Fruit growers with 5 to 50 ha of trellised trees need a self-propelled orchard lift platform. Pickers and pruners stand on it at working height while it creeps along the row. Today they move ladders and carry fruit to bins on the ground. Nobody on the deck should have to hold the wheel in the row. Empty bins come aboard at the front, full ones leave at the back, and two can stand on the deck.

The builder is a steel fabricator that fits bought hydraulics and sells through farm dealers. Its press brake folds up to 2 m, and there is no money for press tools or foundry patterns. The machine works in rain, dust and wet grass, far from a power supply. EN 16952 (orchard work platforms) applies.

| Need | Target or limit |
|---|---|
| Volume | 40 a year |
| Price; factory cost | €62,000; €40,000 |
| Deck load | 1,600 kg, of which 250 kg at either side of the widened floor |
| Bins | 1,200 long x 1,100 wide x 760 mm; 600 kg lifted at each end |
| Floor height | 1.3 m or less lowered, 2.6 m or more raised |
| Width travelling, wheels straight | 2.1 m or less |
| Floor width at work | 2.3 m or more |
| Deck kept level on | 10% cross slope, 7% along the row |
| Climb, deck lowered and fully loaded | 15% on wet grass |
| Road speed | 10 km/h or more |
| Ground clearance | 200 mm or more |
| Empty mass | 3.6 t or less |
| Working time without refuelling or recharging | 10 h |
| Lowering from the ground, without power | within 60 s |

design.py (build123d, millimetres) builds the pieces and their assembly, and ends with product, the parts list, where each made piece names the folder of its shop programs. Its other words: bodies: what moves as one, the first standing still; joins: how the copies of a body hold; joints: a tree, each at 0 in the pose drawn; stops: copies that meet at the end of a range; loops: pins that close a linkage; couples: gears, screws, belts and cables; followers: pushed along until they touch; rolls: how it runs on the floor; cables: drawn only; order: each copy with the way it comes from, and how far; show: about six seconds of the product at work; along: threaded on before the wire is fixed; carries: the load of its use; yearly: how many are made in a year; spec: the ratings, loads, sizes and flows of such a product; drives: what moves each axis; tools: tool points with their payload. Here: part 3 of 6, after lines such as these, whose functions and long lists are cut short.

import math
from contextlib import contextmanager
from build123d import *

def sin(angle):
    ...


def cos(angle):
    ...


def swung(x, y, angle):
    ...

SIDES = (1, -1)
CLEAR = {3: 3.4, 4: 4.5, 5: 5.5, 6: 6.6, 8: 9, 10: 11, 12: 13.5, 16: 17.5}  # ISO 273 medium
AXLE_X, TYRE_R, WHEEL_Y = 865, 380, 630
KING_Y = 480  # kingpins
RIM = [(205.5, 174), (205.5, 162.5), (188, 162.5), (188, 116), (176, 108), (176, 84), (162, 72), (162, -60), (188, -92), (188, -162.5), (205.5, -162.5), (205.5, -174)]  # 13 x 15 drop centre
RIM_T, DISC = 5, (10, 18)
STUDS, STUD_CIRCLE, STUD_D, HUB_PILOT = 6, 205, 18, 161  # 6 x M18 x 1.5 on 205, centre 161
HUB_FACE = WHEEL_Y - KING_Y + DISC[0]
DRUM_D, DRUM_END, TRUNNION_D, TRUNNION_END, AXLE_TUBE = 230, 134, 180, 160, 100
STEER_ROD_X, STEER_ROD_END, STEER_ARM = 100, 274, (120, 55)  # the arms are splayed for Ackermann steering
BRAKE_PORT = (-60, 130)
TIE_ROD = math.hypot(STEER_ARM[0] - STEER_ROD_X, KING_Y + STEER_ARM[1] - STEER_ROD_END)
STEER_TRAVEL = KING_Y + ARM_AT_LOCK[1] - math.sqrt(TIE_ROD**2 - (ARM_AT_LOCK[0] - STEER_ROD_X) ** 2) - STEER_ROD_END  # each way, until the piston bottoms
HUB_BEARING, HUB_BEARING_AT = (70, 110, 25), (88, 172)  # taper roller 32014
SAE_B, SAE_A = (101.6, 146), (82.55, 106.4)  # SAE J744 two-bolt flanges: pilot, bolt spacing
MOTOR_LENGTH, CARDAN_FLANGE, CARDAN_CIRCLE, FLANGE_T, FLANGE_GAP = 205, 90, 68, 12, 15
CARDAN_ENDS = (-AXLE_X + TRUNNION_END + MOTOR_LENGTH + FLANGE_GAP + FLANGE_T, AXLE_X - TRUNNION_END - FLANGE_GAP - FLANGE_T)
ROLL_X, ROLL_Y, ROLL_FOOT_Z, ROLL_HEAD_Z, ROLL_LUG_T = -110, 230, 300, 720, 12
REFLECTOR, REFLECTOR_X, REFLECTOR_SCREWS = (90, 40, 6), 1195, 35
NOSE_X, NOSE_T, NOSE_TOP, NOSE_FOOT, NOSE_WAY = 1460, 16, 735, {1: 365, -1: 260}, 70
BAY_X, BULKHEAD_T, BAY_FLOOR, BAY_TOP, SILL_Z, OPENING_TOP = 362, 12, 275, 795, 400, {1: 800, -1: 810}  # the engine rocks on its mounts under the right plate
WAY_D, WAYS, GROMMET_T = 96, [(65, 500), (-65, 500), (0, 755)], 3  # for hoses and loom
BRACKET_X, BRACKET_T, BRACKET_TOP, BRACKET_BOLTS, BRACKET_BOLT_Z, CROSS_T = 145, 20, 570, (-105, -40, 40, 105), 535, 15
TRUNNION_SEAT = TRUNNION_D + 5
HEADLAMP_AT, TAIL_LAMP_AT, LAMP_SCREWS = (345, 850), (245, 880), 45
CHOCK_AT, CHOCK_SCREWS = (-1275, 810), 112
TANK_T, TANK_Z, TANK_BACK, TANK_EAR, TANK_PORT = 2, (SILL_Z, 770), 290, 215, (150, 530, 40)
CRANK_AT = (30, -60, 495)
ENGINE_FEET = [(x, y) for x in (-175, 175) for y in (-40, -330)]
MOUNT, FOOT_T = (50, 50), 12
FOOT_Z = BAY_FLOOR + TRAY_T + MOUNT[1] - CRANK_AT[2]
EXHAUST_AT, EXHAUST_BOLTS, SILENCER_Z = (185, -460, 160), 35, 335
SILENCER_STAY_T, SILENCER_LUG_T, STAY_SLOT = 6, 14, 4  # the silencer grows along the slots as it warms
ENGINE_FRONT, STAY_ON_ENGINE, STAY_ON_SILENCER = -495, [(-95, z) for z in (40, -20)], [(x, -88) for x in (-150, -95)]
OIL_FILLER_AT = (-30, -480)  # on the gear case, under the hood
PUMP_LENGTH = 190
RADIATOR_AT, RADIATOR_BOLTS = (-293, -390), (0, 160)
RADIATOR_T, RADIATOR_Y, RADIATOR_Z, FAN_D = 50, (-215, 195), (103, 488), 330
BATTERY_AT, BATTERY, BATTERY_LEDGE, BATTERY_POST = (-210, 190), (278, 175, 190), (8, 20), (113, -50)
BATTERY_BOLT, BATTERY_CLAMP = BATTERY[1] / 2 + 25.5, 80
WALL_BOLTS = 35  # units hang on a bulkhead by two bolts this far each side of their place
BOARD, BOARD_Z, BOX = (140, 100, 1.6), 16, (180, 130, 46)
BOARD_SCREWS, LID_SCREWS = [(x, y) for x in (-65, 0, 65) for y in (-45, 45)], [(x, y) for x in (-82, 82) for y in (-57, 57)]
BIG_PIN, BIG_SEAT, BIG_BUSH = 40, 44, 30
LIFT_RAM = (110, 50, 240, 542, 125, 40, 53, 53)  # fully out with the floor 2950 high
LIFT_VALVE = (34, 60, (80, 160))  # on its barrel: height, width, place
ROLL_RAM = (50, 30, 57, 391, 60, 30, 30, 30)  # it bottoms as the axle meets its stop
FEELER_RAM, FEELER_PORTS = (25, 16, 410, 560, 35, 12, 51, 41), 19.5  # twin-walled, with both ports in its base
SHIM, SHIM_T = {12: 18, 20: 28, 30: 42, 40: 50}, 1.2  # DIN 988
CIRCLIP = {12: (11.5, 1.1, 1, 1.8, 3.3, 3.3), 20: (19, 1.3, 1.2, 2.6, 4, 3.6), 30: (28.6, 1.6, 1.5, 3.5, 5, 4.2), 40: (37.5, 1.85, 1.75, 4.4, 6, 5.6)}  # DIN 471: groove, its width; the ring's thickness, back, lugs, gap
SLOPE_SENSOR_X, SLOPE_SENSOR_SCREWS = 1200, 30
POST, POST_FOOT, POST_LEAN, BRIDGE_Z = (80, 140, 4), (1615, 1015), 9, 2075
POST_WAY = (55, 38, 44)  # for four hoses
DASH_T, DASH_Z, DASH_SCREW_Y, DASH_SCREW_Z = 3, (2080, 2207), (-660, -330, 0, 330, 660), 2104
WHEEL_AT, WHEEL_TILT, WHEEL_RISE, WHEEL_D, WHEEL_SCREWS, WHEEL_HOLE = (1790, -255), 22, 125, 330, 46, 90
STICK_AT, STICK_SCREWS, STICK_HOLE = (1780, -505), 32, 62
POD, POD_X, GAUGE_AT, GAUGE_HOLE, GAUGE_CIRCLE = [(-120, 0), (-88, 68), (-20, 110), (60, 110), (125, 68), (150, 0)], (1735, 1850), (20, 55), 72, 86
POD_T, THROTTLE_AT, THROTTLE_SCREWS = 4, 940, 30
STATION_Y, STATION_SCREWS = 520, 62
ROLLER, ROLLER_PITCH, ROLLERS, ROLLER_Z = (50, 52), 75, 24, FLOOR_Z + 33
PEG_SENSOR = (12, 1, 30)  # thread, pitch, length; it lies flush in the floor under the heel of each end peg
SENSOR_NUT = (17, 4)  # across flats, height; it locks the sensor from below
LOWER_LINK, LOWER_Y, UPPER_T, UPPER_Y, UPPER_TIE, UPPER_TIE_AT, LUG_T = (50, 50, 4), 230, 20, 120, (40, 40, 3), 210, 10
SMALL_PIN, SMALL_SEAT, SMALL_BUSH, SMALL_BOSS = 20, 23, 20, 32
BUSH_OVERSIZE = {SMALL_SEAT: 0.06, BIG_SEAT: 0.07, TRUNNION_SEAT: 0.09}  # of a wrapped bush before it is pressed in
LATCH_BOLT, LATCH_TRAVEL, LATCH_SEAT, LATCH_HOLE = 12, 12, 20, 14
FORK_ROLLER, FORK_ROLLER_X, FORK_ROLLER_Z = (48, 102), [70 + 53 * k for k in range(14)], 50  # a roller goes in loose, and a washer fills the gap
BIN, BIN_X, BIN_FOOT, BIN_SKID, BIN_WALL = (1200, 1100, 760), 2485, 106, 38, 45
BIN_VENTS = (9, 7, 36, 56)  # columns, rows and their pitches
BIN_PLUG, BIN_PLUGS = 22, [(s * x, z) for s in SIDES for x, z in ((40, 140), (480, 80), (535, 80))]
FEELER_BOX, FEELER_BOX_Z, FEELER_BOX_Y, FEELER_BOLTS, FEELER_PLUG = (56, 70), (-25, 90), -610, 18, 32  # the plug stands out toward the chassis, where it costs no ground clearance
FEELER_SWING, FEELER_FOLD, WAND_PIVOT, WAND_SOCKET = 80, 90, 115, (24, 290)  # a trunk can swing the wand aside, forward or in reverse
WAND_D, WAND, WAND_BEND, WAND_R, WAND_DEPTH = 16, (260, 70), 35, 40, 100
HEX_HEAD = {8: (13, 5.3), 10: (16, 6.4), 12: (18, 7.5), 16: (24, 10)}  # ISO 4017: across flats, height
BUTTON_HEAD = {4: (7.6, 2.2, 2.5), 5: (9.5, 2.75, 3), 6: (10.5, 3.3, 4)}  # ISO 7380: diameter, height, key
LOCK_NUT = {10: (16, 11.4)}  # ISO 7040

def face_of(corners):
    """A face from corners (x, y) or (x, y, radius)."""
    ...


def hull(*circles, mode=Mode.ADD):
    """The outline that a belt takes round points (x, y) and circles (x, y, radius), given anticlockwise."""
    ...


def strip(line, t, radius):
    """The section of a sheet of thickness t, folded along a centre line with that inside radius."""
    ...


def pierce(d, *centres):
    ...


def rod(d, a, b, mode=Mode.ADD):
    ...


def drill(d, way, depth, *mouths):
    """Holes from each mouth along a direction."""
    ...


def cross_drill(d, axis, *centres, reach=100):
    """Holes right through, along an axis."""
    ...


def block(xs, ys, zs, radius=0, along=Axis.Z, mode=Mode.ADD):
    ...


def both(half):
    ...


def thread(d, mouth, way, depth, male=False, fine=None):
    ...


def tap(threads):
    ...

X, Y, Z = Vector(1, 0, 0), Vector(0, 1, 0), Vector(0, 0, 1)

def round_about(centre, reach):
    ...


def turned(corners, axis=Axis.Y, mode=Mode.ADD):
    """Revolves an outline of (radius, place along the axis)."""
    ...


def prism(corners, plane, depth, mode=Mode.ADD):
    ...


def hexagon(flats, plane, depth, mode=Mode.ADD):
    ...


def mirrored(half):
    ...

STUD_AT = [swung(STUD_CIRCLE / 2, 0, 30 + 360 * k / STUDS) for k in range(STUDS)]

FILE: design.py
def make_rim():
    with BuildPart() as rim:
        with BuildSketch():
            strip(RIM, RIM_T, 3)
        revolve(axis=Axis.Y)
        turned([(HUB_PILOT / 2, DISC[0]), (RIM[6][0], DISC[0]), (RIM[6][0], DISC[1]), (HUB_PILOT / 2, DISC[1])])
        cross_drill(STUD_D + 1, Y, *[(x, DISC[0], z) for x, z in STUD_AT], reach=20)
        rod(11, (176, 98, 0), (156, 122, 0))  # valve, and its guard
        block((142, 187), (128, 150), both(26), 9, Axis.Y)
        block((146, 185), (128, 150), both(22), 5, Axis.Y, Mode.SUBTRACT)
    return rim.part


WHEEL_NUT_THREAD = [thread(STUD_D, (0, 0, 0), Z, 20)]


def make_wheel_nut():
    with BuildPart() as nut:
        rod(34, (0, 0, 0), (0, 0, 4))
        hexagon(27, Plane.XY, 20)
        Hole(STUD_D / 2)
    return nut.part


EAR_Z, CROWN_Y, STEER_ROD_D, STEER_BARREL, STEER_PISTON, EYE = (86, 118), 40, 36, 150, 40, (20, 20, 10)  # EYE: pin, outer radius and half height of a tie rod's eye
AXLE_THREADS = [thread(12, (-TRUNNION_END, s * SAE_B[1] / 2, 0), X, 24) for s in SIDES]


def make_axle_housing():
    """X outward along the pivot; the input is on the inboard trunnion."""
    foot = ROLL_FOOT_Z - TYRE_R
    with BuildPart() as housing:
        turned([(0, -TRUNNION_END), *[(r, s * x) for s in (-1, 1) for r, x in [(TRUNNION_D / 2 - 1.05, TRUNNION_END), (TRUNNION_D / 2 - 0.05, TRUNNION_END - 2), (TRUNNION_D / 2 - 0.05, DRUM_END), (DRUM_D / 2, DRUM_END)][::-s]], (0, TRUNNION_END)], Axis.X)
        block(both(AXLE_TUBE / 2), both(KING_Y - 95), both(AXLE_TUBE / 2), 15, Axis.Y)
        rod(64, (STEER_ROD_X, -STEER_BARREL, 0), (STEER_ROD_X, STEER_BARREL, 0))
        rod(24, (BRAKE_PORT[0], 0, 0), (BRAKE_PORT[0], 0, BRAKE_PORT[1]))  # the brake's port; in front a breather
        for s in SIDES:
            block(both(42), (s * (KING_Y - 110), s * (KING_Y - 75)), both(EAR_Z[1]), 15, Axis.X)
            for k in SIDES:
                block(both(42), (s * (KING_Y - 90), s * KING_Y), (k * EAR_Z[0], k * EAR_Z[1]))
                rod(84, (0, s * KING_Y, k * EAR_Z[0]), (0, s * KING_Y, k * EAR_Z[1]))
                block((ROLL_X + k * 16, ROLL_X + k * 28), (s * ROLL_Y - 50, s * ROLL_Y + 50), (foot - 32, foot + 30))
                prism([(ROLL_X - 28, foot - 32), (-60, foot - 32), (0, -45), (-45, 10), (ROLL_X + 28, foot + 30), (ROLL_X - 28, foot + 30)], Plane.XZ.offset(-s * ROLL_Y + k * 50 - 6), 12)
        cross_drill(36.1, Z, *[(0, s * KING_Y, 0) for s in SIDES], reach=130)
        cross_drill(ROLL_RAM[5], X, *[(ROLL_X, s * ROLL_Y, foot) for s in SIDES], reach=30)
        rod(200, (-100, 0, 0), (64, 0, 0), Mode.SUBTRACT)
        rod(70, (0, -KING_Y + 130, 0), (0, KING_Y - 130, 0), Mode.SUBTRACT)
        cross_drill(40.1, Y, (0, 0, 0), reach=KING_Y)
        rod(50.1, *[(STEER_ROD_X, y, 0) for y in both(STEER_PISTON / 2 + STEER_TRAVEL)], Mode.SUBTRACT)
        cross_drill(STEER_ROD_D + 0.1, Y, (STEER_ROD_X, 0, 0), reach=STEER_BARREL)
        drill(50.1, X, 70, (-TRUNNION_END, 0, 0))
        drill(SAE_B[0] + 0.05, X, 10, (-TRUNNION_END, 0, 0))  # SAE B
        tap(AXLE_THREADS)
    return housing.part


def make_half_shafts():
    """Both shafts with the differential's crown wheel between them and a joint's bell at each end."""
    with BuildPart() as shafts:
        rod(40, (0, -KING_Y, 0), (0, KING_Y, 0))
        turned([(0, -30), (26, -30), (26, CROWN_Y), (62, CROWN_Y), (62, CROWN_Y + 18), (0, CROWN_Y + 18)])
        for s in SIDES:
            turned([(0, s * (KING_Y - 50)), (38, s * (KING_Y - 50), 20), (38, s * KING_Y), (0, s * KING_Y)])
            with Locations((0, s * KING_Y, 0)):
                Sphere(29, mode=Mode.SUBTRACT)
    return shafts.part


def pinion(flange):
    with BuildPart() as part:
        turned([(0, -26.2), (CROWN_Y - 1, -26.2), (CROWN_Y - 1, -99.8), (25, -99.8), (25, 12 - TRUNNION_END), (0, 12 - TRUNNION_END)], Axis.X)
        if flange:
            rod(50, (-120, 0, 0), (-TRUNNION_END - FLANGE_GAP, 0, 0))
            rod(CARDAN_FLANGE, (-TRUNNION_END - FLANGE_GAP, 0, 0), (-TRUNNION_END - FLANGE_GAP - FLANGE_T, 0, 0))
            cross_drill(8, X, *[t["from"] for t in PINION_THREADS], reach=FLANGE_T)
        else:
            hexagon(24.1, Plane.YZ.offset(12 - TRUNNION_END), 32, Mode.SUBTRACT)  # SAE B spline
    return part.part


CARDAN_BOLTS = [swung(CARDAN_CIRCLE / 2, 0, 45 + 90 * k) for k in range(4)]
PINION_THREADS = [thread(8, (-TRUNNION_END - FLANGE_GAP - FLANGE_T, y, z), X, FLANGE_T) for y, z in CARDAN_BOLTS]


def make_front_pinion():
    return pinion(True)


def make_rear_pinion():
    return pinion(False)


def clevis(x, y, back):
    """A fork with its pin, for a tie rod's eye; back is the way to its root."""
    d, radius, half = EYE
    with Locations(Location((x, y, 0), (0, 0, back))):
        with Locations((radius / 2 + 8, 0, 0)):
            Box(radius + 16, 2 * radius - 4, 2 * half + 18)
        Cylinder(radius - 2, 2 * half + 18)
        Cylinder(radius + 4, 2 * half + 1, mode=Mode.SUBTRACT)
        Cylinder(d / 2, 2 * half + 1)


def make_knuckle():
    """About its kingpin, Y outward."""
    with BuildPart() as knuckle:
        turned([(0, 55), (85, 55), (85, 80), (42, 80), (42, HUB_BEARING_AT[0]), (HUB_BEARING[0] / 2, HUB_BEARING_AT[0]), (HUB_BEARING[0] / 2, 200), (0, 200)])
        for k in SIDES:
            block(both(34), (0, 60), (k * 48, k * 76))
            rod(76, (0, 0, k * 48), (0, 0, k * (EAR_Z[0] - 0.3)))
            rod(36, (0, 0, k * 60), (0, 0, k * EAR_Z[1]))
        x, y = STEER_ARM
        prism([(60, 56), (x - 28, 56), (x - 28, y + 26), (x + 18, y + 26), (x + 18, y + 45), (x - 10, y + 50), (80, 80), (60, 80)], Plane.XY.offset(-19), 38)
        clevis(*STEER_ARM, 90)
        drill(40, Y, 160, (0, 50, 0))
    return knuckle.part


def bearing_ring(cone):
    bore, outer, width = HUB_BEARING
    with BuildPart() as ring:
        turned([(bore / 2, 0), (50, 0), (46, width), (bore / 2, width)] if cone else [(50.05, 0), (outer / 2, 0), (outer / 2, width), (46.05, width)])
    return ring.part


def make_bearing_cone():
    return bearing_ring(True)


def make_bearing_cup():
    return bearing_ring(False)


HUB_THREADS = [thread(STUD_D, (x, HUB_FACE + 36, z), -Y, 34, True) for x, z in STUD_AT]


def make_hub():
    """The planetary stage lies under its cap; its shaft ends in the ball of the steering joint."""
    seat, cap_r = HUB_BEARING[1] / 2, (HUB_PILOT - 0.4) / 2
    inner, outer = HUB_BEARING_AT[0] + HUB_BEARING[2], HUB_BEARING_AT[1]
    with BuildPart() as hub:
        turned([(seat, 81), (74, 81), (74, HUB_FACE - 16), (124, HUB_FACE - 16), (124, HUB_FACE), (cap_r, HUB_FACE), (cap_r, 245, 8), (0, 245), (0, 0), (18, 0), (18, 210), (seat, 210),
                (seat, outer), (seat - 5, outer), (seat - 5, inner), (seat, inner)])
        Sphere(28)
        for x, z in STUD_AT:
            rod(STUD_D, (x, HUB_FACE, z), (x, HUB_FACE + 36, z))
        drill(14, -Y, 4, (40, 245, -30))  # oil plug
    return hub.part


def make_steering_rod():
    with BuildPart() as part:
        rod(STEER_ROD_D, (0, 30 - STEER_ROD_END, 0), (0, STEER_ROD_END - 30, 0))
        rod(50, *[(0, y, 0) for y in both(STEER_PISTON / 2)])
        for s in SIDES:
            clevis(0, s * STEER_ROD_END, -90 * s)
    return part.part


def make_tie_rod():
    d, radius, half = EYE
    with BuildPart() as part:
        rod(2 * half - 1, (0, 0, 0), (TIE_ROD, 0, 0))
        with Locations((0, 0), (TIE_ROD, 0)):
            Cylinder(radius, 2 * half)
            Hole(d / 2 + 0.05)
    return part.part


def sae_flange(standard, plane, t):
    """Two-bolt flange along the plane's X, its pilot behind the plane."""
    pilot, spacing = standard
    with BuildSketch(plane) as sketch:
        hull((spacing / 2, 0, 13), (0, 0, pilot / 2 + 7), (-spacing / 2, 0, 13), (0, -0.01, pilot / 2 + 7))
        pierce(CLEAR[12 if standard == SAE_B else 10], (spacing / 2, 0), (-spacing / 2, 0))
    extrude(sketch.sketch, amount=t)
    rod(pilot, plane.origin, plane.origin - plane.z_dir * 8)


SAE_T = 14


def make_motor_case():
    with BuildPart() as case:
        sae_flange(SAE_B, Plane.YZ, SAE_T)
        block((SAE_T, MOTOR_LENGTH - 60), both(56), (-70, 70), 28, Axis.X)
        block((MOTOR_LENGTH - 60, MOTOR_LENGTH), both(56), (-74, 78), 10, Axis.X)
        rod(40, (70, 0, -60), (70, 0, -100))  # range solenoid
        rod(18, (40, 0, 60), (40, 0, 90))  # speed pickup
        cross_drill(35.1, X, (0, 0, 0), reach=MOTOR_LENGTH)
    return case.part


MOTOR_THREADS = [thread(8, (MOTOR_LENGTH + FLANGE_GAP + FLANGE_T, y, z), -X, FLANGE_T) for y, z in CARDAN_BOLTS]


def make_motor_shaft():
    with BuildPart() as shaft:
        end = MOTOR_LENGTH + FLANGE_GAP
        turned([(0, -11), (22, -11), (22, -8.2), (17.5, -8.2), (17.5, MOTOR_LENGTH + 0.2), (22, MOTOR_LENGTH + 0.2), (22, end), (CARDAN_FLANGE / 2, end), (CARDAN_FLANGE / 2, end + FLANGE_T), (0, end + FLANGE_T)], Axis.X)
        hexagon(24, Plane.YZ.offset(-41), 30)  # SAE B spline
        cross_drill(8, X, *[t["from"] for t in MOTOR_THREADS], reach=FLANGE_T)
    return shaft.part


def make_cardan_shaft():
    half = (CARDAN_ENDS[1] - CARDAN_ENDS[0]) / 2
    with BuildPart() as shaft:
        ends = [(0, half), (CARDAN_FLANGE / 2, half), (CARDAN_FLANGE / 2, half - 8), (22, half - 8), (22, half - 110), (25, half - 116)]
        turned(mirrored(ends), Axis.X)
        for s in SIDES:  # the universal joints run straight
            rod(26, (s * (half - 55), -36, 0), (s * (half - 55), 36, 0))
            rod(26, (s * (half - 55), 0, -36), (s * (half - 55), 0, 36))
        cross_drill(CLEAR[8], X, *[(s * half, y, z) for s in SIDES for y, z in CARDAN_BOLTS], reach=8)
    return shaft.part


def bush(bore, outer, length):
    with BuildPart() as part:
        Cylinder((outer + BUSH_OVERSIZE[outer]) / 2, length, align=(Align.CENTER, Align.CENTER, Align.MIN))
        Hole(bore / 2)
        chamfer(part.edges().filter_by(GeomType.CIRCLE).sort_by(SortBy.RADIUS)[-2:], 0.5)
    return part.part


def make_trunnion_bush():
    return bush(TRUNNION_D, TRUNNION_SEAT, BRACKET_T)


def make_scissor_bush():
    return bush(BIG_PIN, BIG_SEAT, BIG_BUSH)


def make_lift_bush():
    return bush(SMALL_PIN, SMALL_SEAT, SMALL_BUSH)


# ======================================================================== bought: rams

def ram_stations(ram):
    """Along a closed ram from its base pin: the eyes' radius, barrel start, bore start, piston end, bore end, barrel end."""
    stroke, closed, outer, pin_d = ram[2:6]
    eye = pin_d / 2 + max(7, round(0.35 * pin_d))
    start, end = eye + 16, closed - eye - max(35, round(0.44 * outer))
    spare = end - start - stroke
    return eye, start, start + round(0.25 * spare), start + round(0.55 * spare), start + round(0.55 * spare) + stroke, end


def ram_barrel(ram):
    """Base pin along Y at the origin; the ram points up Z."""
    bore, rod_d, _, _, outer, pin_d, width, _ = ram
    eye, start, floor, _, roof, end = ram_stations(ram)
    with BuildPart() as barrel:
        turned([(0, start), (outer / 2, start, 3), (outer / 2, end, 2), (rod_d / 2 + 0.05, end), (rod_d / 2 + 0.05, roof), (bore / 2 + 0.05, roof), (bore / 2 + 0.05, floor), (0, floor)], Axis.Z)
        rod(2 * eye, (0, -width / 2, 0), (0, width / 2, 0))
        block(both(0.6 * eye), both(min(width, outer * 0.6) / 2), (0, start + 1))
        cross_drill(pin_d + 0.05, Y, (0, 0, 0))
        if ram == FEELER_RAM:
            block(both(FEELER_PORTS + 5.5), both(10), (start, floor), 4)
            drill(6, Z, 12, *[(s * FEELER_PORTS, 0, start) for s in SIDES])
        else:  # both hoses meet the lower G3/8 port block; a pipe leads on to the upper one
            for z in (floor, roof):
                rod(20, (-bore / 2 - 1, 0, z), (-outer / 2 - 12, 0, z))
            rod(8, (-outer / 2 - 6, 0, floor), (-outer / 2 - 6, 0, roof))
        if ram == LIFT_RAM:  # the load-holding valve, with the stem that lowers the deck when it is pulled
            height, across_it, (low, high) = LIFT_VALVE
            block((-bore / 2 - 1, -outer / 2 - height), both(across_it / 2), (low, high), 3)
            rod(16, (-outer / 2 - height / 2, 18, high), (-outer / 2 - height / 2, 18, high + 25))
    return barrel.part


def ram_rod(ram):
    """Drawn closed, like its barrel."""
    bore, rod_d, _, closed, _, pin_d, _, width = ram
    eye, _, floor, piston, _, _ = ram_stations(ram)
    with BuildPart() as part:
        turned([(0, floor), (bore / 2, floor), (bore / 2, piston), (rod_d / 2, piston), (rod_d / 2, closed - eye - 32), (min(rod_d, width - 1) / 2, closed - eye - 26), (min(rod_d, width - 1) / 2, closed), (0, closed)], Axis.Z)
        rod(2 * eye, (0, -width / 2, closed), (0, width / 2, closed))
        cross_drill(pin_d + 0.05, Y, (0, 0, closed))
    return part.part


# ======================================================================== bought: engine bay

ENGINE_THREADS = [thread(12, (s * SAE_B[1] / 2, 0, 0), -Y, 24) for s in SIDES] + [thread(8, (EXHAUST_AT[0], EXHAUST_AT[1] + s * EXHAUST_BOLTS, EXHAUST_AT[2]), Z, 14) for s in SIDES]
ENGINE_THREADS += [thread(8, (x, ENGINE_FRONT, z), Y, 18) for x, z in STAY_ON_ENGINE]


def make_engine():
    """From the pump's face on the bell housing toward -Y."""
    x, y, z = EXHAUST_AT
    with BuildPart() as engine:
        turned([(0, 0), (90, 0), (95, -30), (148, -65, 10), (148, -110), (0, -110)])  # bell housing
        block(both(95), (-110, -460), (-70, 190), 15, Axis.Y)  # crankcase
        block(both(82), (-150, -395), (-170, -70), 20)  # sump
        block(both(85), (-115, -455), (190, 255), 10)  # head
        block(both(55), (-125, -445), (250, 296), 20, Axis.Y)  # rocker cover
        block((-125, 110), (-460, ENGINE_FRONT), (-70, 185), 50, Axis.Y)  # gear case
        rod(26, (*OIL_FILLER_AT, 180), (*OIL_FILLER_AT, 220))
        rod(44, (*OIL_FILLER_AT, 220), (*OIL_FILLER_AT, 235))
        for centre, d in (((0, 0), 120), ((0, 140), 90)):  # pulleys
            rod(d, (centre[0], -495, centre[1]), (centre[0], -525, centre[1]))
        rod(120, (-150, -375, 150), (-150, -495, 150))  # alternator
        rod(60, (-150, -495, 150), (-150, -525, 150))
        rod(80, (-118, -110, 40), (-118, -290, 40))  # starter
        block((90, 145), (-300, -430), (40, 130), 8)  # injection pump
        block((90, 145), (-330, -400), (130, 175), 8)  # the governor's actuator
        rod(70, (90, -220, 30), (155, -220, 30))  # oil filter
        block((80, 145), (-140, y - 20), (200, 248), 16, Axis.Y)  # exhaust manifold
        block((140, x + 22), (y - 22, y + 22), (z + 10, 246), 16)
        block((x - 24, x + 24), (y - 48, y + 48), (z, z + 20), 14)
        for k in range(4):  # injectors
            rod(18, (-68, -165 - 80 * k, 250), (-72, -165 - 80 * k, 290))
        for fx, fy in ENGINE_FEET:
            s = math.copysign(1, fx)
            prism([(s * 75, -40), (s * 75, FOOT_Z), (fx + s * 25, FOOT_Z), (fx + s * 25, FOOT_Z + FOOT_T), (fx - s * 30, FOOT_Z + FOOT_T), (s * 95, -40)], Plane.XZ.offset(-fy - 28), 56)
        cross_drill(CLEAR[10], Z, *[(fx, fy, FOOT_Z) for fx, fy in ENGINE_FEET], reach=20)
        drill(SAE_B[0] + 0.05, -Y, 10, (0, 0, 0))  # SAE B
        hexagon(24.1, Plane.XZ, 45, Mode.SUBTRACT)  # the coupling's spline
        drill(34, Z, 60, EXHAUST_AT)
        tap(ENGINE_THREADS)
    return engine.part


MOUNT_THREADS = [thread(10, (0, 0, 0), Z, 14), thread(10, (0, 0, MOUNT[1]), -Z, 14)]


def make_engine_mount():
    with BuildPart() as mount:
        rod(MOUNT[0], (0, 0, 0), (0, 0, MOUNT[1]))
        tap(MOUNT_THREADS)
    return mount.part


PUMP_THREADS = [thread(10, (0, PUMP_LENGTH, s * SAE_A[1] / 2), -Y, 20) for s in SIDES]


def make_piston_pump():
    with BuildPart() as pump:
        sae_flange(SAE_B, Plane((0, 0, 0), X, Y), SAE_T)
        hexagon(24, Plane.XZ, 41)  # SAE B spline
        block(both(56), (SAE_T, PUMP_LENGTH), (-66, 80), 14, Axis.Y)
        block(both(45), (35, 120), (80, 115), 5)  # swash plate control
        rod(38, (-90, 75, 100), (90, 75, 100))
        drill(SAE_A[0] + 0.05, -Y, 10, (0, PUMP_LENGTH, 0))  # SAE A
        hexagon(15.1, Plane.XZ.offset(-PUMP_LENGTH), 35, Mode.SUBTRACT)
        tap(PUMP_THREADS)
    return pump.part


def make_gear_pump():
    with BuildPart() as pump:
        sae_flange(SAE_A, Plane((0, 0, 0), Z, Y), SAE_T)
        hexagon(15, Plane.XZ, 32)  # SAE A spline
        block(both(44), (SAE_T, 105), both(40), 18, Axis.Y)
    return pump.part


SILENCER_THREADS = [thread(8, Vector(x, ENGINE_FRONT, z) - Vector(EXHAUST_AT), Y, SILENCER_LUG_T) for x, z in STAY_ON_SILENCER]


def make_silencer():
    """From the manifold's flange. Its tail pipe turns outward between the wheels; a lug near its other end takes the stay."""
    drop = SILENCER_Z - CRANK_AT[2] - EXHAUST_AT[2]
    far, near = [Vector(t["from"]) for t in SILENCER_THREADS]
    with BuildPart() as silencer:
        block(both(24), both(48), (-8, 0), 14)
        rod(38, (0, 0, 0), (0, 0, drop))
        block((-430, 40), both(52), (drop - 50, drop + 50), 45, Axis.X)
        with BuildLine(Plane.XY.offset(drop - 10)) as tail:
            FilletPolyline((38, 0), (105, 0), (105, -80), radius=40)
        with BuildSketch(Plane((38, 0, drop - 10), Y, X)) as pipe:
            Circle(19)
            Circle(17, mode=Mode.SUBTRACT)
        sweep(pipe.sketch, tail.line)
        rod(46, (44, 0, drop - 10), (60, 0, drop - 10))  # the tail pipe's clamp
        block((46, 58), (-34, -20), (drop - 26, drop + 6))
        block((far.X - 15, near.X + 15), (far.Y, far.Y + SILENCER_LUG_T), (drop + 35, far.Z + 12))
        block((-428, 38), both(50), (drop - 48, drop + 48), 43, Axis.X, Mode.SUBTRACT)
        drill(34, -Z, -drop, (0, 0, 0))
        drill(34, X, 30, (34, 0, drop - 10))
        cross_drill(CLEAR[8], Z, *[(0, s * EXHAUST_BOLTS, 0) for s in SIDES], reach=8)
        tap(SILENCER_THREADS)
    return silencer.part


RADIATOR_THREADS = [thread(8, (0, y, 0), Z, 14) for y in RADIATOR_BOLTS]

def make_radiator():
    """Water and oil cores in one frame on two legs, with the fan in its shroud."""
    half, y, z = RADIATOR_T / 2, sum(RADIATOR_Y) / 2, sum(RADIATOR_Z) / 2
    with BuildPart() as radiator:
        block(both(half), RADIATOR_Y, RADIATOR_Z, 10, Axis.Y)
        for bolt in RADIATOR_BOLTS:
            block(both(half - 5), (bolt - 20, bolt + 20), (0, RADIATOR_Z[0] + 5), 5)
        rod(44, (0, RADIATOR_Y[0] + 60, RADIATOR_Z[1] - 5), (0, RADIATOR_Y[0] + 60, RADIATOR_Z[1] + 15))
        for s in SIDES:
            block((s * (half - 4), s * half), (RADIATOR_Y[0] + 10, RADIATOR_Y[1] - 10), (RADIATOR_Z[0] + 20, RADIATOR_Z[1] - 20), mode=Mode.SUBTRACT)
        rod(FAN_D + 12, (0, y, z), (half + 50, y, z))
        rod(FAN_D, (half - 4, y, z), (half + 50, y, z), Mode.SUBTRACT)
        rod(110, (0, y, z), (half + 60, y, z))
        tap(RADIATOR_THREADS)
    return radiator.part


def make_battery():
    length, width, height = BATTERY  # EN 50342 case L3, with its foot ledges
    with BuildPart() as battery:
        block(both(length / 2), both(width / 2 - BATTERY_LEDGE[0]), (0, height - 18), 5)
        block(both(length / 2), both(width / 2), (0, BATTERY_LEDGE[1]), 3.2, Axis.X)
        for s in SIDES:  # the clamps sit between these
            block((s * (BATTERY_CLAMP / 2 + 0.5), s * length / 2), both(width / 2), (0, BATTERY_LEDGE[1] + 8), 3)
        for s in SIDES:
            rod(18, (s * BATTERY_POST[0], BATTERY_POST[1], height - 18), (s * BATTERY_POST[0], BATTERY_POST[1], height))
    return battery.part


WALL_THREADS = [thread(8, (s * WALL_BOLTS, 0, 0), Z, 14) for s in SIDES]
COILS = [(-105 + 42 * k, y) for y in both(26) for k in range(6)]
TOP_COILS = (-112, -74, -36)  # the two lift rams' flow regulators and the axle lock


def make_valve_manifold():
    """Like all units on a bulkhead it stands on z = 0, Y up."""
    with BuildPart() as manifold:
        block(both(130), both(55), (0, 75), 3)
        for x, y in COILS:
            rod(36, (x, y, 75), (x, y, 125))
            rod(14, (x, y, 125), (x, y, 135))
        for x in TOP_COILS:
            rod(32, (x, 55, 37), (x, 105, 37))
            rod(14, (x, 105, 37), (x, 115, 37))
        tap(WALL_THREADS)
    return manifold.part


def make_air_cleaner():
    with BuildPart() as cleaner:
        block(both(50), both(25), (0, 20), 4)
        rod(106, (-120, 0, 62), (120, 0, 62))
        rod(114, (-125, 0, 62), (-85, 0, 62))
        rod(44, (120, 0, 62), (150, 0, 62))
        tap(WALL_THREADS)
    return cleaner.part


def spin_on_filter(d, length):
    with BuildPart() as part:
        block(both(46), both(18), (0, 100), 6, Axis.Y)
        add(Pos(0, 0, 54) * Solid.revolve(face_of([(0, -18), (d / 2, -18), (d / 2, -length, 12), (0, -length)]), 360, Axis.Y))
        tap(WALL_THREADS)
    return part.part


def make_fuel_filter():
    return spin_on_filter(76, 130)


def make_oil_filter():
    return spin_on_filter(92, 120)


def make_controller():
    with BuildPart() as controller:
        block(both(80), both(62), (0, 34), 8)
        for k in range(9):
            block((-66 + 16 * k, -62 + 16 * k), (-15, 55), (34, 44))
        block(both(45), (-55, -25), (34, 56), 6)  # 55-pin plug
        tap(WALL_THREADS)
    return controller.part


def make_fuse_box():
    with BuildPart() as box:
        block(both(50), both(33), (0, 26), 5)
        block(both(44), both(27), (26, 44), 5)
        rod(18, (50, 0, 13), (68, 0, 13))  # jump-start stud, under its cap
        tap(WALL_THREADS)
    return box.part


def make_brake_valve():
    with BuildPart() as valve:
        block(both(46), both(25), (0, 32), 3)
        rod(32, (20, 0, 32), (20, 0, 82))
        tap(WALL_THREADS)
    return valve.part


GLANDS = (-50, 0, 50)
BOX_THREADS = [thread(8, (s * WALL_BOLTS, 0, 0), Z, 8) for s in SIDES] + [thread(3, (x, y, BOARD_Z), -Z, 8) for x, y in BOARD_SCREWS] + [thread(4, (x, y, BOX[2]), -Z, 10) for x, y in LID_SCREWS]


def make_board_box():
    with BuildPart() as box:
        block(both(BOX[0] / 2), both(BOX[1] / 2), (0, BOX[2]), 8)
        block(both(BOX[0] / 2 - 3), both(BOX[1] / 2 - 3), (3, BOX[2]), 5, mode=Mode.SUBTRACT)
        for x, y in LID_SCREWS:
            rod(12, (x, y, 3), (x, y, BOX[2]))
        for x, y in BOARD_SCREWS:
            rod(7, (x, y, 3), (x, y, BOARD_Z))
        for s in SIDES:
            rod(16, (s * WALL_BOLTS, 0, 3), (s * WALL_BOLTS, 0, 12.5))
        for x in GLANDS:
            rod(22, (x, -BOX[1] / 2, 30), (x, -BOX[1] / 2 - 16, 30))
            drill(14, Y, 20, (x, -BOX[1] / 2 - 16, 30))
        tap(BOX_THREADS)
    return box.part


def make_board_box_lid():
    with BuildPart() as lid:
        block(both(BOX[0] / 2), both(BOX[1] / 2), (0, 4), 8)
        cross_drill(CLEAR[4], Z, *[(x, y, 0) for x, y in LID_SCREWS])
    return lid.part


def make_valve_board():
    with BuildPart() as board:
        with BuildSketch():
            Rectangle(*BOARD[:2])
            pierce(3.2, *BOARD_SCREWS)
        extrude(amount=BOARD[2])
    return board.part


def make_filler_neck():
    with BuildPart() as neck:
        turned([(17, -TANK_T), (TANK_PORT[2] / 2 - 0.1, -TANK_T), (TANK_PORT[2] / 2 - 0.1, 0), (27, 0), (27, 45), (38, 45), (38, 68, 5), (0, 68), (0, 55), (17, 55)], Axis.Z)
    return neck.part


def make_tank_socket():
    with BuildPart() as socket:
        turned([(15, -TANK_T), (TANK_PORT[2] / 2 - 0.1, -TANK_T), (TANK_PORT[2] / 2 - 0.1, 0), (25, 0), (25, 5), (21, 5), (21, 18), (15, 18)], Axis.Z)
    return socket.part


def grommet(hole, depth):
    """A rubber liner with one flange; it is squeezed into its hole."""
    bore, outer = hole / 2 - GROMMET_T, hole / 2 + 0.3
    with BuildPart() as part:
        turned([(bore, -depth), (outer - 1, -depth), (outer, 1 - depth), (outer, 0), (hole / 2 + 5, 0), (hole / 2 + 5, GROMMET_T, 1), (bore, GROMMET_T, 1)], Axis.Z)
    return part.part


def make_bulkhead_grommet():
    return grommet(WAY_D, BULKHEAD_T)


def make_post_grommet():
    return grommet(POST_WAY[2], POST[2] + 2)


def make_nose_grommet():
    return grommet(NOSE_WAY, NOSE_T - 2)


# ======================================================================== bought: lamps and fittings; they stand on z = 0

LAMP_THREADS = [thread(6, (s * LAMP_SCREWS, 0, 0), Z, 12) for s in SIDES]
HEADLAMP, HEADLAMP_LENS, TAIL_LAMP, PLATE_LAMP = (165, 120, 80), (-24, 96), (150, 110, 45), (112, 36, 22)
BEZEL, LENS_TOP, LENS_RELIEF, TRIANGLE, BULLSEYE, BULLSEYE_AT = 5, TAIL_LAMP[2] + 24, 2, 96, 30, (50, 28)


def make_headlamp():
    with BuildPart() as lamp:
        with BuildSketch():
            SlotOverall(*HEADLAMP[:2])
        extrude(amount=HEADLAMP[2])
        fillet(lamp.edges().group_by(Axis.Z)[-1], 6)
        with Locations((HEADLAMP_LENS[0], 0, HEADLAMP[2])):  # bezel
            Cylinder(HEADLAMP_LENS[1] / 2 + 4, 2 * BEZEL)
        drill(HEADLAMP_LENS[1], -Z, 10 + BEZEL, (HEADLAMP_LENS[0], 0, HEADLAMP[2] + BEZEL))
        block((34, 90), both(52), (HEADLAMP[2] - 35, HEADLAMP[2]), mode=Mode.SUBTRACT)
        tap(LAMP_THREADS)
    return lamp.part


def make_headlamp_lens():
    with BuildPart() as lens:
        turned([(0, 0), (HEADLAMP_LENS[1] / 2, 0), (HEADLAMP_LENS[1] / 2, 8), (24, 14, 120), (0, 14)], Axis.Z)
    return lens.part


def make_indicator_lens():
    with BuildPart() as lens:
        with BuildSketch(Plane.XY.offset(HEADLAMP[2] - 35)):
            SlotOverall(*HEADLAMP[:2])
        extrude(amount=40)
        fillet(lens.edges().group_by(Axis.Z)[-1], 22)
        block((34, 90), both(52), (0, 100), mode=Mode.INTERSECT)
    return lens.part


def make_tail_lamp():
    with BuildPart() as lamp:
        block(both(TAIL_LAMP[0] / 2), both(TAIL_LAMP[1] / 2), (0, TAIL_LAMP[2]), 12)
        tap(LAMP_THREADS)
    return lamp.part


def make_tail_lens():
    """The reflecting triangle stands proud of it, and so does a round lens over each bulb."""
    x, y = BULLSEYE_AT
    with BuildPart() as lens:
        block(both(TAIL_LAMP[0] / 2 - 2), both(TAIL_LAMP[1] / 2 - 2), (TAIL_LAMP[2], LENS_TOP), 10)
        fillet(lens.edges().group_by(Axis.Z)[-1], 6)
        with BuildSketch(Plane.XY.offset(LENS_TOP)):
            Triangle(a=TRIANGLE, b=TRIANGLE, c=TRIANGLE, align=Align.CENTER)
            with Locations(*[(s * x, height) for s in SIDES for height in (y, y - BULLSEYE - 6)]):
                Circle(BULLSEYE / 2)
        extrude(amount=LENS_RELIEF)
    return lens.part


def make_tail_indicator():
    with BuildPart() as lens:
        Cylinder(BULLSEYE / 2, 2 * LENS_RELIEF, align=(Align.CENTER, Align.CENTER, Align.MIN))
        fillet(lens.edges().group_by(Axis.Z)[-1], LENS_RELIEF)
    return lens.part


def make_plate_lamp():
    with BuildPart() as lamp:
        with BuildSketch():
            SlotOverall(*PLATE_LAMP[:2])
        extrude(amount=PLATE_LAMP[2])
        block(both(32), both(11), (PLATE_LAMP[2], PLATE_LAMP[2] + 4), 5)
        tap(LAMP_THREADS)
    return lamp.part


def make_reflector():
    with BuildPart() as reflector:
        block(both(REFLECTOR[0] / 2), both(REFLECTOR[1] / 2), (0, REFLECTOR[2]), 4)
        cross_drill(CLEAR[4], Z, *[(s * REFLECTOR_SCREWS, 0, 0) for s in SIDES])
    return reflector.part


def make_wheel_chock():
    """In its holder."""
    with BuildPart() as chock:
        block(both(CHOCK_SCREWS + 12), both(55), (0, 4), 8)
        prism([(-98, 4), (98, 4), (98, 14), (30, 36, 120), (-50, 96, 10), (-98, 96, 10)], Plane.XZ.offset(-50), 100)
        for k in SIDES:
            block((-88, -20), (k * 6, k * 42), (30, 100), 6, mode=Mode.SUBTRACT)
        cross_drill(CLEAR[6], Z, *[(s * CHOCK_SCREWS, 0, 0) for s in SIDES])
    return chock.part


BULKHEAD_THREAD, BULKHEAD_NUT_THREAD = [thread(22, (0, 0, -16), Z, 15.5, True)], [thread(22, (0, 0, 0), -Z, 6)]


def make_hose_coupler():
    with BuildPart() as coupler:
        turned([(5, -16), (11, -16), (11, 0), (13, 0), (13, 16), (17, 16), (17, 46, 2), (5, 46)], Axis.Z)
        hexagon(27, Plane.XY, 10)
        Hole(5)
    return coupler.part


def make_panel_nut():
    with BuildPart() as nut:
        hexagon(27, Plane.XY.offset(-6), 6)
        Hole(11)
    return nut.part


ISOLATOR_THREAD = [thread(22, (0, 0, 18), -Z, 17.5, True)]


def make_isolator():
    """Its neck stands out through the plate."""
    with BuildPart() as isolator:
        turned([(0, -36), (24, -36, 3), (24, 0), (11, 0), (11, 18), (6, 18), (6, 2), (0, 2)], Axis.Z)
        for s in SIDES:
            rod(10, (s * 13, 0, -36), (s * 13, 0, -54))
        rod(17, (0, 0, 4.8), (0, 0, 8.2), Mode.SUBTRACT)  # bayonet
        block(both(8.2), both(1.7), (6, 18), mode=Mode.SUBTRACT)
    return isolator.part


def make_isolator_key():
    with BuildPart() as key:
        rod(11.9, (0, 0, 2), (0, 0, 26))
        rod(3, (0, -8, 6.5), (0, 8, 6.5))
        block(both(7), (-42, 8), (24, 32), 4)
    return key.part


def make_lowering_handle():
    with BuildPart() as handle:
        turned([(0, -16), (11, -16), (11, 0), (14.75, 0), (14.75, 14, 1.2), (5, 14), (5, 46), (0, 46)], Axis.Z)
        rod(18, (0, -35, 48), (0, 35, 48))
    return handle.part


def make_steering_unit():
    """The metering unit hangs under its flange; the column leans toward -X."""
    lean = Vector(-sin(WHEEL_TILT), 0, cos(WHEEL_TILT))
    with BuildPart() as unit:
        block(both(WHEEL_SCREWS + 10), both(WHEEL_SCREWS + 10), (0, 5), 8)
        rod(WHEEL_HOLE - 8, (0, 0, 0), (0, 0, -95))
        rod(46, lean * -20, lean * 60)
        drill(20.1, -lean, 50, lean * 60)
        rod(26.2, lean * 10, lean * 16, Mode.SUBTRACT)
        cross_drill(CLEAR[6], Z, *[(x, y, 0) for x, y in round_about((0, 0), WHEEL_SCREWS)])
    return unit.part


def make_steering_wheel():
    with BuildPart() as wheel:
        turned([(0, 10.2), (13, 10.2), (13, 15.8), (10, 15.8), (10, 60.3), (24, 60.3), (40, 90, 6), (30, 102, 6), (0, 102)], Axis.Z)
        with Locations((0, 0, WHEEL_RISE)):
            Torus(WHEEL_D / 2 - 12, 12)
        for angle in (180, 60, -60):
            prism([(10, 72), (WHEEL_D / 2 - 12, WHEEL_RISE - 6), (WHEEL_D / 2 - 12, WHEEL_RISE + 5), (10, 90)], Plane.XZ.rotated((0, 0, angle)).offset(-12), 24)
        with Locations((*swung(WHEEL_D / 2 - 42, 0, -60), WHEEL_RISE - 10)):  # spinner knob
            Cylinder(6, 30, align=(Align.CENTER, Align.CENTER, Align.MIN))
            with Locations((0, 0, 44)):
                Sphere(20)
    return wheel.part


def make_joystick_base():
    with BuildPart() as base:
        block(both(STICK_SCREWS + 8), both(STICK_SCREWS + 8), (0, 4), 6)
        turned([(0, -60), (STICK_HOLE / 2 - 2, -60), (STICK_HOLE / 2 - 2, 4), (34, 4), (34, 20, 5), (0, 20)], Axis.Z)
        cross_drill(CLEAR[6], Z, *[(x, y, 0) for x, y in round_about((0, 0), STICK_SCREWS)])
    return base.part


def make_joystick_collar():
    with BuildPart() as collar:
        turned([(0, 20), (34, 20), (34, 30, 4), (20, 38), (0, 38)], Axis.Z)
    return collar.part


def make_joystick_grip():
    with BuildPart() as grip:
        for z, x, size in ((38, 0, (18, 16)), (75, 4, (22, 18)), (115, 12, (20, 17)), (150, 22, (28, 22))):
            with BuildSketch(Plane.XY.offset(z)), Locations((x, 0)):
                Ellipse(*size)
        loft()
        rod(12, (22, 0, 148), (22, 0, 156))  # dead man's button
    return grip.part


GAUGE_SCREWS = [swung(GAUGE_CIRCLE / 2, 0, 30 + 120 * k) for k in range(3)]


def make_gauge():
    with BuildPart() as gauge:
        turned([(0, -55), (GAUGE_HOLE / 2 - 0.5, -55), (GAUGE_HOLE / 2 - 0.5, 0), (50, 0), (50, 3), (38, 3), (38, 12, 2), (34, 12), (34, 8), (0, 8)], Axis.Z)
        cross_drill(CLEAR[4], Z, *[(x, y, 0) for x, y in GAUGE_SCREWS])
    return gauge.part


def make_gauge_face():
    with BuildPart() as face:
        rod(68, (0, 0, 8), (0, 0, 11))
    return face.part


def switch_body():
    """The 22 mm body of the stop button and the key switch."""
    with BuildPart() as body:
        turned([(0, -16), (11, -16), (11, 0), (14.75, 0), (14.75, 11, 1.2), (0, 11)], Axis.Z)
        block(both(7.5), both(7.5), (-47, -16))  # contact block
    return body.part


def make_stop_head():
    with BuildPart() as head:
        turned([(0, 11), (9, 11), (9, 20), (20, 20, 1.5), (20, 39, 9), (0, 39)], Axis.Z)
    return head.part


def make_key():
    with BuildPart() as key:
        rod(19, (0, 0, 11), (0, 0, 13))
        block(both(1), both(4), (13, 24))
        block(both(1), both(12), (22, 42), 7, Axis.X)
    return key.part


TOGGLE_THREAD, TOGGLE_NUT_THREAD = [thread(12, (0, 0, -DASH_T), Z, 10, True, 0.75)], [thread(12, (0, 0, 0), Z, 3, fine=0.75)]


def make_toggle_switch():
    with BuildPart() as switch:
        block(both(14), both(8), (-DASH_T - 20, -DASH_T))
        turned([(0, -DASH_T), (6, -DASH_T), (6, 7), (2, 7), (3, 25, 2), (0, 25)], Axis.Z)
    return switch.part


def make_toggle_nut():
    with BuildPart() as nut:
        hexagon(15, Plane.XY, 3)
        Hole(6)
    return nut.part


def make_hand_throttle():
    """X up the post."""
    with BuildPart() as throttle:
        block(both(40), both(14), (0, 4), 6)
        block(both(22), both(13), (4, 40))
        rod(70, (0, -13, 48), (0, 13, 48))
        rod(10, (20, 0, 52), (130, 0, 70))
        rod(20, (125, 0, 69), (185, 0, 79))
        cross_drill(CLEAR[4], Z, *[(s * THROTTLE_SCREWS, 0, 0) for s in SIDES], reach=5)
    return throttle.part


def station(selector):
    with BuildPart() as box:
        block(both(STATION_SCREWS + 8), both(16), (0, 3), 4)
        block(both(54), both(30), (0, 48), 6)
        rod(29.5, (-25, 0, 48), (-25, 0, 59))
        block((22, 48) if selector else (12, 38), both(16), (48, 55), 3)  # lift rocker
        if selector:
            rod(16, (8, 0, 48), (8, 0, 54))
        cross_drill(CLEAR[4], Z, *[(s * STATION_SCREWS, 0, 0) for s in SIDES])
    return box.part


def make_rear_station():
    return station(False)


def make_ground_station():
    return station(True)


def make_slope_sensor():
    with BuildPart() as sensor:
        block(both(SLOPE_SENSOR_SCREWS + 8), both(22), (0, 4), 5)
        block(both(22), both(22), (4, 26), 4)
        cross_drill(CLEAR[6], Z, *[(s * SLOPE_SENSOR_SCREWS, 0, 0) for s in SIDES])
    return sensor.part


PEG_SENSOR_THREAD = [thread(PEG_SENSOR[0], (0, 0, 0), -Z, PEG_SENSOR[2], True, PEG_SENSOR[1])]
SENSOR_NUT_THREAD = [thread(PEG_SENSOR[0], (0, 0, 0), Z, SENSOR_NUT[1], fine=PEG_SENSOR[1])]


def make_peg_sensor():
    with BuildPart() as sensor:
        rod(PEG_SENSOR[0], (0, 0, 0), (0, 0, -PEG_SENSOR[2]))
    return sensor.part


def make_sensor_nut():
    with BuildPart() as nut:
        hexagon(SENSOR_NUT[0], Plane.XY, SENSOR_NUT[1])
        Hole(PEG_SENSOR[0] / 2)
    return nut.part


FEELER_THREADS = [thread(8, (FEELER_BOX[0] / 2, s * FEELER_BOLTS, 0), -X, 18) for s in SIDES]
WAND_FOOT, COLLAR_Z = WAND_SOCKET[1] - WAND_DEPTH, WAND_SOCKET[1] - 10
SOCKET_THREAD = [thread(8, (18, 0, COLLAR_Z), -X, 18 - WAND_D / 2)]


def sector(radius, half_angle):
    return [(0, 0), *[swung(radius, 0, 90 + k * half_angle / 4) for k in range(-4, 5)]]


def make_feeler_sensor():
    """About its upright shaft, whose vane stops in a pocket. Its front face hangs on the arm."""
    with BuildPart() as sensor:
        block(both(FEELER_BOX[0] / 2), both(FEELER_BOX[1] / 2), FEELER_BOX_Z, 5)
        rod(22, (0, FEELER_BOX[1] / 2, 0), (0, FEELER_BOX[1] / 2 + FEELER_PLUG, 0))
        drill(20.1, -Z, 50, (0, 0, FEELER_BOX_Z[1]))
        rod(28.2, (0, 0, 60), (0, 0, 70), Mode.SUBTRACT)
        prism(sector(26, FEELER_SWING + 15), Plane.XY.offset(60), 10, Mode.SUBTRACT)
        tap(FEELER_THREADS)
    return sensor.part


def make_feeler_shaft():
    """Its head is a fork for the wand's socket, with a stop for each end of the fold, and the arm that balances the wand."""
    r, foot = WAND_SOCKET[0] / 2, FEELER_BOX_Z[1] + 0.3
    with BuildPart() as shaft:
        turned([(0, 40.2), (10, 40.2), (10, 60.2), (14, 60.2), (14, 69.8), (10, 69.8), (10, foot), (0, foot)], Axis.Z)
        prism(sector(24, 15), Plane.XY.offset(60.2), 9.6)
        block(both(r + 8), (-30, r + 8), (foot, WAND_PIVOT + 16), 8, Axis.X)
        block(both(r + 0.2), (-30, r + 0.3), (WAND_PIVOT - r - 0.3, WAND_PIVOT + 16), mode=Mode.SUBTRACT)
        block(both(r + 0.2), (-30, -20), (foot + 8, WAND_PIVOT - r))
        block(both(r), (r, r + 8), (WAND_PIVOT + 14, WAND_PIVOT + 34))
        block(both(r), (r + 0.3, r + 8), (WAND_PIVOT, WAND_PIVOT + 14))
        rod(10, (-r - 12, 0, WAND_PIVOT), (r + 12, 0, WAND_PIVOT))
        rod(20, (0, r + 4, WAND_PIVOT), (0, 120, WAND_PIVOT))
    return shaft.part


def make_wand_socket():
    """About its pivot."""
    d, length = WAND_SOCKET
    with BuildPart() as socket:
        rod(d, (-d / 2, 0, 0), (d / 2, 0, 0))
        block(both(d / 2), both(d / 2), (0, 40))
        rod(d - 2, (0, 0, 0), (0, 0, length))
        rod(36, (0, 0, COLLAR_Z - 10), (0, 0, length))
        cross_drill(10.1, X, (0, 0, 0))
        drill(WAND_D + 0.1, -Z, WAND_DEPTH, (0, 0, length))
        tap(SOCKET_THREAD)
    return socket.part


LATCH_COLLAR = (18, 13, 19)  # its diameter, and where it lies with the bolt drawn back


def make_latch_body():
    d, low, high = LATCH_COLLAR
    with BuildPart() as body:
        rod(LATCH_SEAT - 0.4, (0, 0, -LUG_T), (0, 0, 0))
        rod(26, (0, 0, 0), (0, 0, 26))
        Hole(LATCH_BOLT / 2 + 0.05)
        rod(d + 0.2, (0, 0, low - LATCH_TRAVEL), (0, 0, high), Mode.SUBTRACT)
    return body.part


def make_latch_bolt():
    """Drawn back, in its rest position."""
    d, low, high = LATCH_COLLAR
    with BuildPart() as bolt:
        turned([(0, -LUG_T), (LATCH_BOLT / 2 - 1, -LUG_T), (LATCH_BOLT / 2, 1 - LUG_T), (LATCH_BOLT / 2, low), (d / 2, low), (d / 2, high), (LATCH_BOLT / 2, high), (LATCH_BOLT / 2, 46), (0, 46)], Axis.Z)
        with Locations(Location((0, 0, 61), (90, 0, 0))):
            Torus(20, 3)
    return bolt.part


def roller(d, length):
    """It turns on an inner sleeve that stands 1 proud of it and that the bolt clamps; both are drawn as one piece"""
    with BuildPart() as part:
        turned([(4.2, 0), (8, 0), (8, 1), (d / 2 - 1, 1), (d / 2, 2), (d / 2, length - 2), (d / 2 - 1, length - 1), (8, length - 1), (8, length), (4.2, length)], Axis.Z)
    return part.part


def make_track_roller():
    return roller(*ROLLER)


def make_fork_roller():
    return roller(*FORK_ROLLER)


BIN_POST, BIN_BAND = (150, 130), 600  # the corner posts, and where the ribbed band begins


def make_bin():
    """On its skids' underside."""
    half_x, half_y, top = BIN[0] / 2, BIN[1] / 2, BIN[2]
    columns, rows, across, up = BIN_VENTS
    with BuildPart() as box:
        block(both(half_x), both(half_y), (BIN_SKID, top), 45)
        block(both(half_x - BIN_WALL), both(half_y - BIN_WALL), (BIN_FOOT + 25, top), 25, mode=Mode.SUBTRACT)
        block(both(half_x - BIN_POST[0]), both(half_y), (0, BIN_FOOT), mode=Mode.SUBTRACT)
        block(both(half_x), both(half_y - BIN_POST[1]), (0, BIN_FOOT), mode=Mode.SUBTRACT)
        pockets, vents = [], []
        for turn, reach, span, post in ((0, half_y, half_x, BIN_POST[0]), (90, half_x, half_y, BIN_POST[1]), (180, half_y, half_x, BIN_POST[0]), (270, half_x, half_y, BIN_POST[1])):
            wall = Plane(Rot(Z=turn) * Location(Plane.XZ.offset(reach)))
            cut = lambda corners, depth: Solid.extrude(wall * face_of(corners), wall.z_dir * -depth)
            near, far = 55, span - post + 10
            for s in SIDES:
                pockets.append(cut([(s * x, z) for x, z in ((near + 35, 175), (far, 175), (far, BIN_BAND - 15), (near, BIN_BAND - 15), (near, 300), (near + 25, 270))], BIN_WALL - 5))
                pitch = (far - near + 15) / 4
                pockets += [cut([(s * (near - 15 + pitch * i + a), BIN_BAND + 38 * j + b) for a, b in ((3, 3), (pitch - 3, 3), (pitch - 3, 35), (3, 35))], BIN_WALL - 10) for i in range(4) for j in range(4)]
                count = columns - 2 * (span < half_x)
                vents += [cut([(s * (near + far + 20) / 2 + across * (i - count / 2 + 0.5) + a, 195 + up * j + b) for a, b in ((-5, 0), (5, 0), (5, 40), (-5, 40))], BIN_WALL + 1) for i in range(count) for j in range(rows)]
        add(pockets, mode=Mode.SUBTRACT)
        add(vents, mode=Mode.SUBTRACT)
        for s in SIDES:  # the skids' pegs
            drill(BIN_PLUG, -Y * s, 8, *[(x, s * half_y, z) for x, z in BIN_PLUGS])
    return box.part


def make_bin_skid():
    with BuildPart() as skid:
        block(both(BIN[0] / 2 - 5), both(BIN_POST[1] / 2 - 5), (0, BIN_SKID), 35)
        block(both(80), both(BIN_POST[1] / 2 - 5), (BIN_SKID, BIN_FOOT), 8)
        for s in SIDES:
            block((s * 90, s * (BIN[0] / 2 - BIN_POST[0])), both(BIN_POST[1]), (22, BIN_FOOT), mode=Mode.SUBTRACT)
    return skid.part


# ======================================================================== bought: fasteners

def hex_bolt(d, length):
    flats, height = HEX_HEAD[d]
    with BuildPart() as bolt:
        hexagon(flats, Plane.XY, height)
        rod(d, (0, 0, 0), (0, 0, -length))
    return bolt.part


def socket_screw(d, length, heads):
    across, height, key = heads[d]
    with BuildPart() as screw:
        turned([(0, -length), (d / 2, -length), (d / 2, 0), (across / 2, 0), (across / 2, height, 0.75 * height if heads is BUTTON_HEAD else 0.3), (0, height)], Axis.Z)
        hexagon(key, Plane.XY.offset(0.4 * height), height, Mode.SUBTRACT)
    return screw.part


def lock_nut(d):
    flats, height = LOCK_NUT[d]
    with BuildPart() as nut:
        hexagon(flats, Plane.XY, 0.7 * height)
        rod(flats - 1, (0, 0, 0), (0, 0, height))
        Hole(d / 2)
    return nut.part


def circlip(d):
    groove, _, t, back, lugs, gap = CIRCLIP[d]
    with BuildPart() as ring:
        with BuildSketch():
            with Locations((0, 0.2 * back)):
                Circle(groove / 2 + 0.8 * back)
            with Locations((0, -0.3 * groove)):
                Rectangle(gap + 2 * lugs, groove, align=(Align.CENTER, Align.MAX))
            Circle(groove / 2 + lugs, mode=Mode.INTERSECT)
            Circle(groove / 2, mode=Mode.SUBTRACT)
            Rectangle(gap, groove, align=(Align.CENTER, Align.MAX), mode=Mode.SUBTRACT)
        extrude(amount=t)
    return ring.part


def washer(bore, outer, t):
    with BuildPart() as ring:
        with BuildSketch():
            Circle(outer / 2)
            pierce(bore, (0, 0))
        extrude(amount=t)
    return ring.part


def shim_ring(d, t=SHIM_T):
    return washer(d + 0.1, SHIM[d], t)


def make_dowel():
    with BuildPart() as dowel:
        rod(FEELER_RAM[5], (0, 0, 0), (0, 0, 50))
    return dowel.part


# ======================================================================== layout
# The functions below go through the build in the shop's order. They note where each copy lies, what carries it,
# what it is joined to, and the way it comes in; places and ways are given in the frame that is current.

AT, BODIES, JOINS, ORDER, JOINTS, LOOPS, COUPLES, STOPS, DRIVES, CABLES = {}, {"rear axle": []}, [], [], [], [], [], [], [], []
NOW = {"frame": Location(), "body": "chassis", "steps": ORDER}
END, HAND = {1: "front", -1: "rear"}, {1: "left", -1: "right"}
PATCH = ", nylon patch"  # it locks the M4 screws, as a liquid would crack the reflectors and the control stations
FAR, BARRELS, AXLE_STOPS, GUARD_POSTS, OUTRIGGERS, BUSHES, BIN_STOPS, FOLLOWERS = 600, {}, {}, {}, {}, [], [], []


def listed(vector):
    return [round(v, 4) + 0.0 for v in vector]


def point(p):
    return listed((NOW["frame"] * Pos(p)).position)


def heading(way):
    return listed(Vector(point(way)) - Vector(point((0, 0, 0))))


def facing(origin, way, x=None):
    """Z along a way."""
    return Location(Plane(origin, x or (Y if abs(Vector(way).X) > 0.99 else X), way))


def side_view(x=0, y=0, z=0):
    """For a plate drawn as seen from the right, or a boss across the vehicle."""
    return facing((x, y, z), -Y)


def end_view(x=0, y=0, z=0):
    """For a plate drawn as seen from ahead."""
    return facing((x, y, z), X)


def across(x=0, y=0, z=0):
    """For a tube along Y."""
    return facing((x, y, z), Z, Y)


def raised(x, z, angle):
    return Pos(x, 0, z) * Rot(Y=-angle)


def turned_to(end):
    return Rot(Z=90 - 90 * end)


@contextmanager
def within(frame=Location(), body=None):
    before = dict(NOW)
    NOW.update(frame=before["frame"] * frame, body=body or before["body"])
    yield
    NOW.update(before)


def step(names, way=Z, travel=FAR, path=None):
    NOW["steps"].append({"put": list(names), **({"path": [heading(move) for move in path]} if path else {"from": heading(way), "travel": travel})})
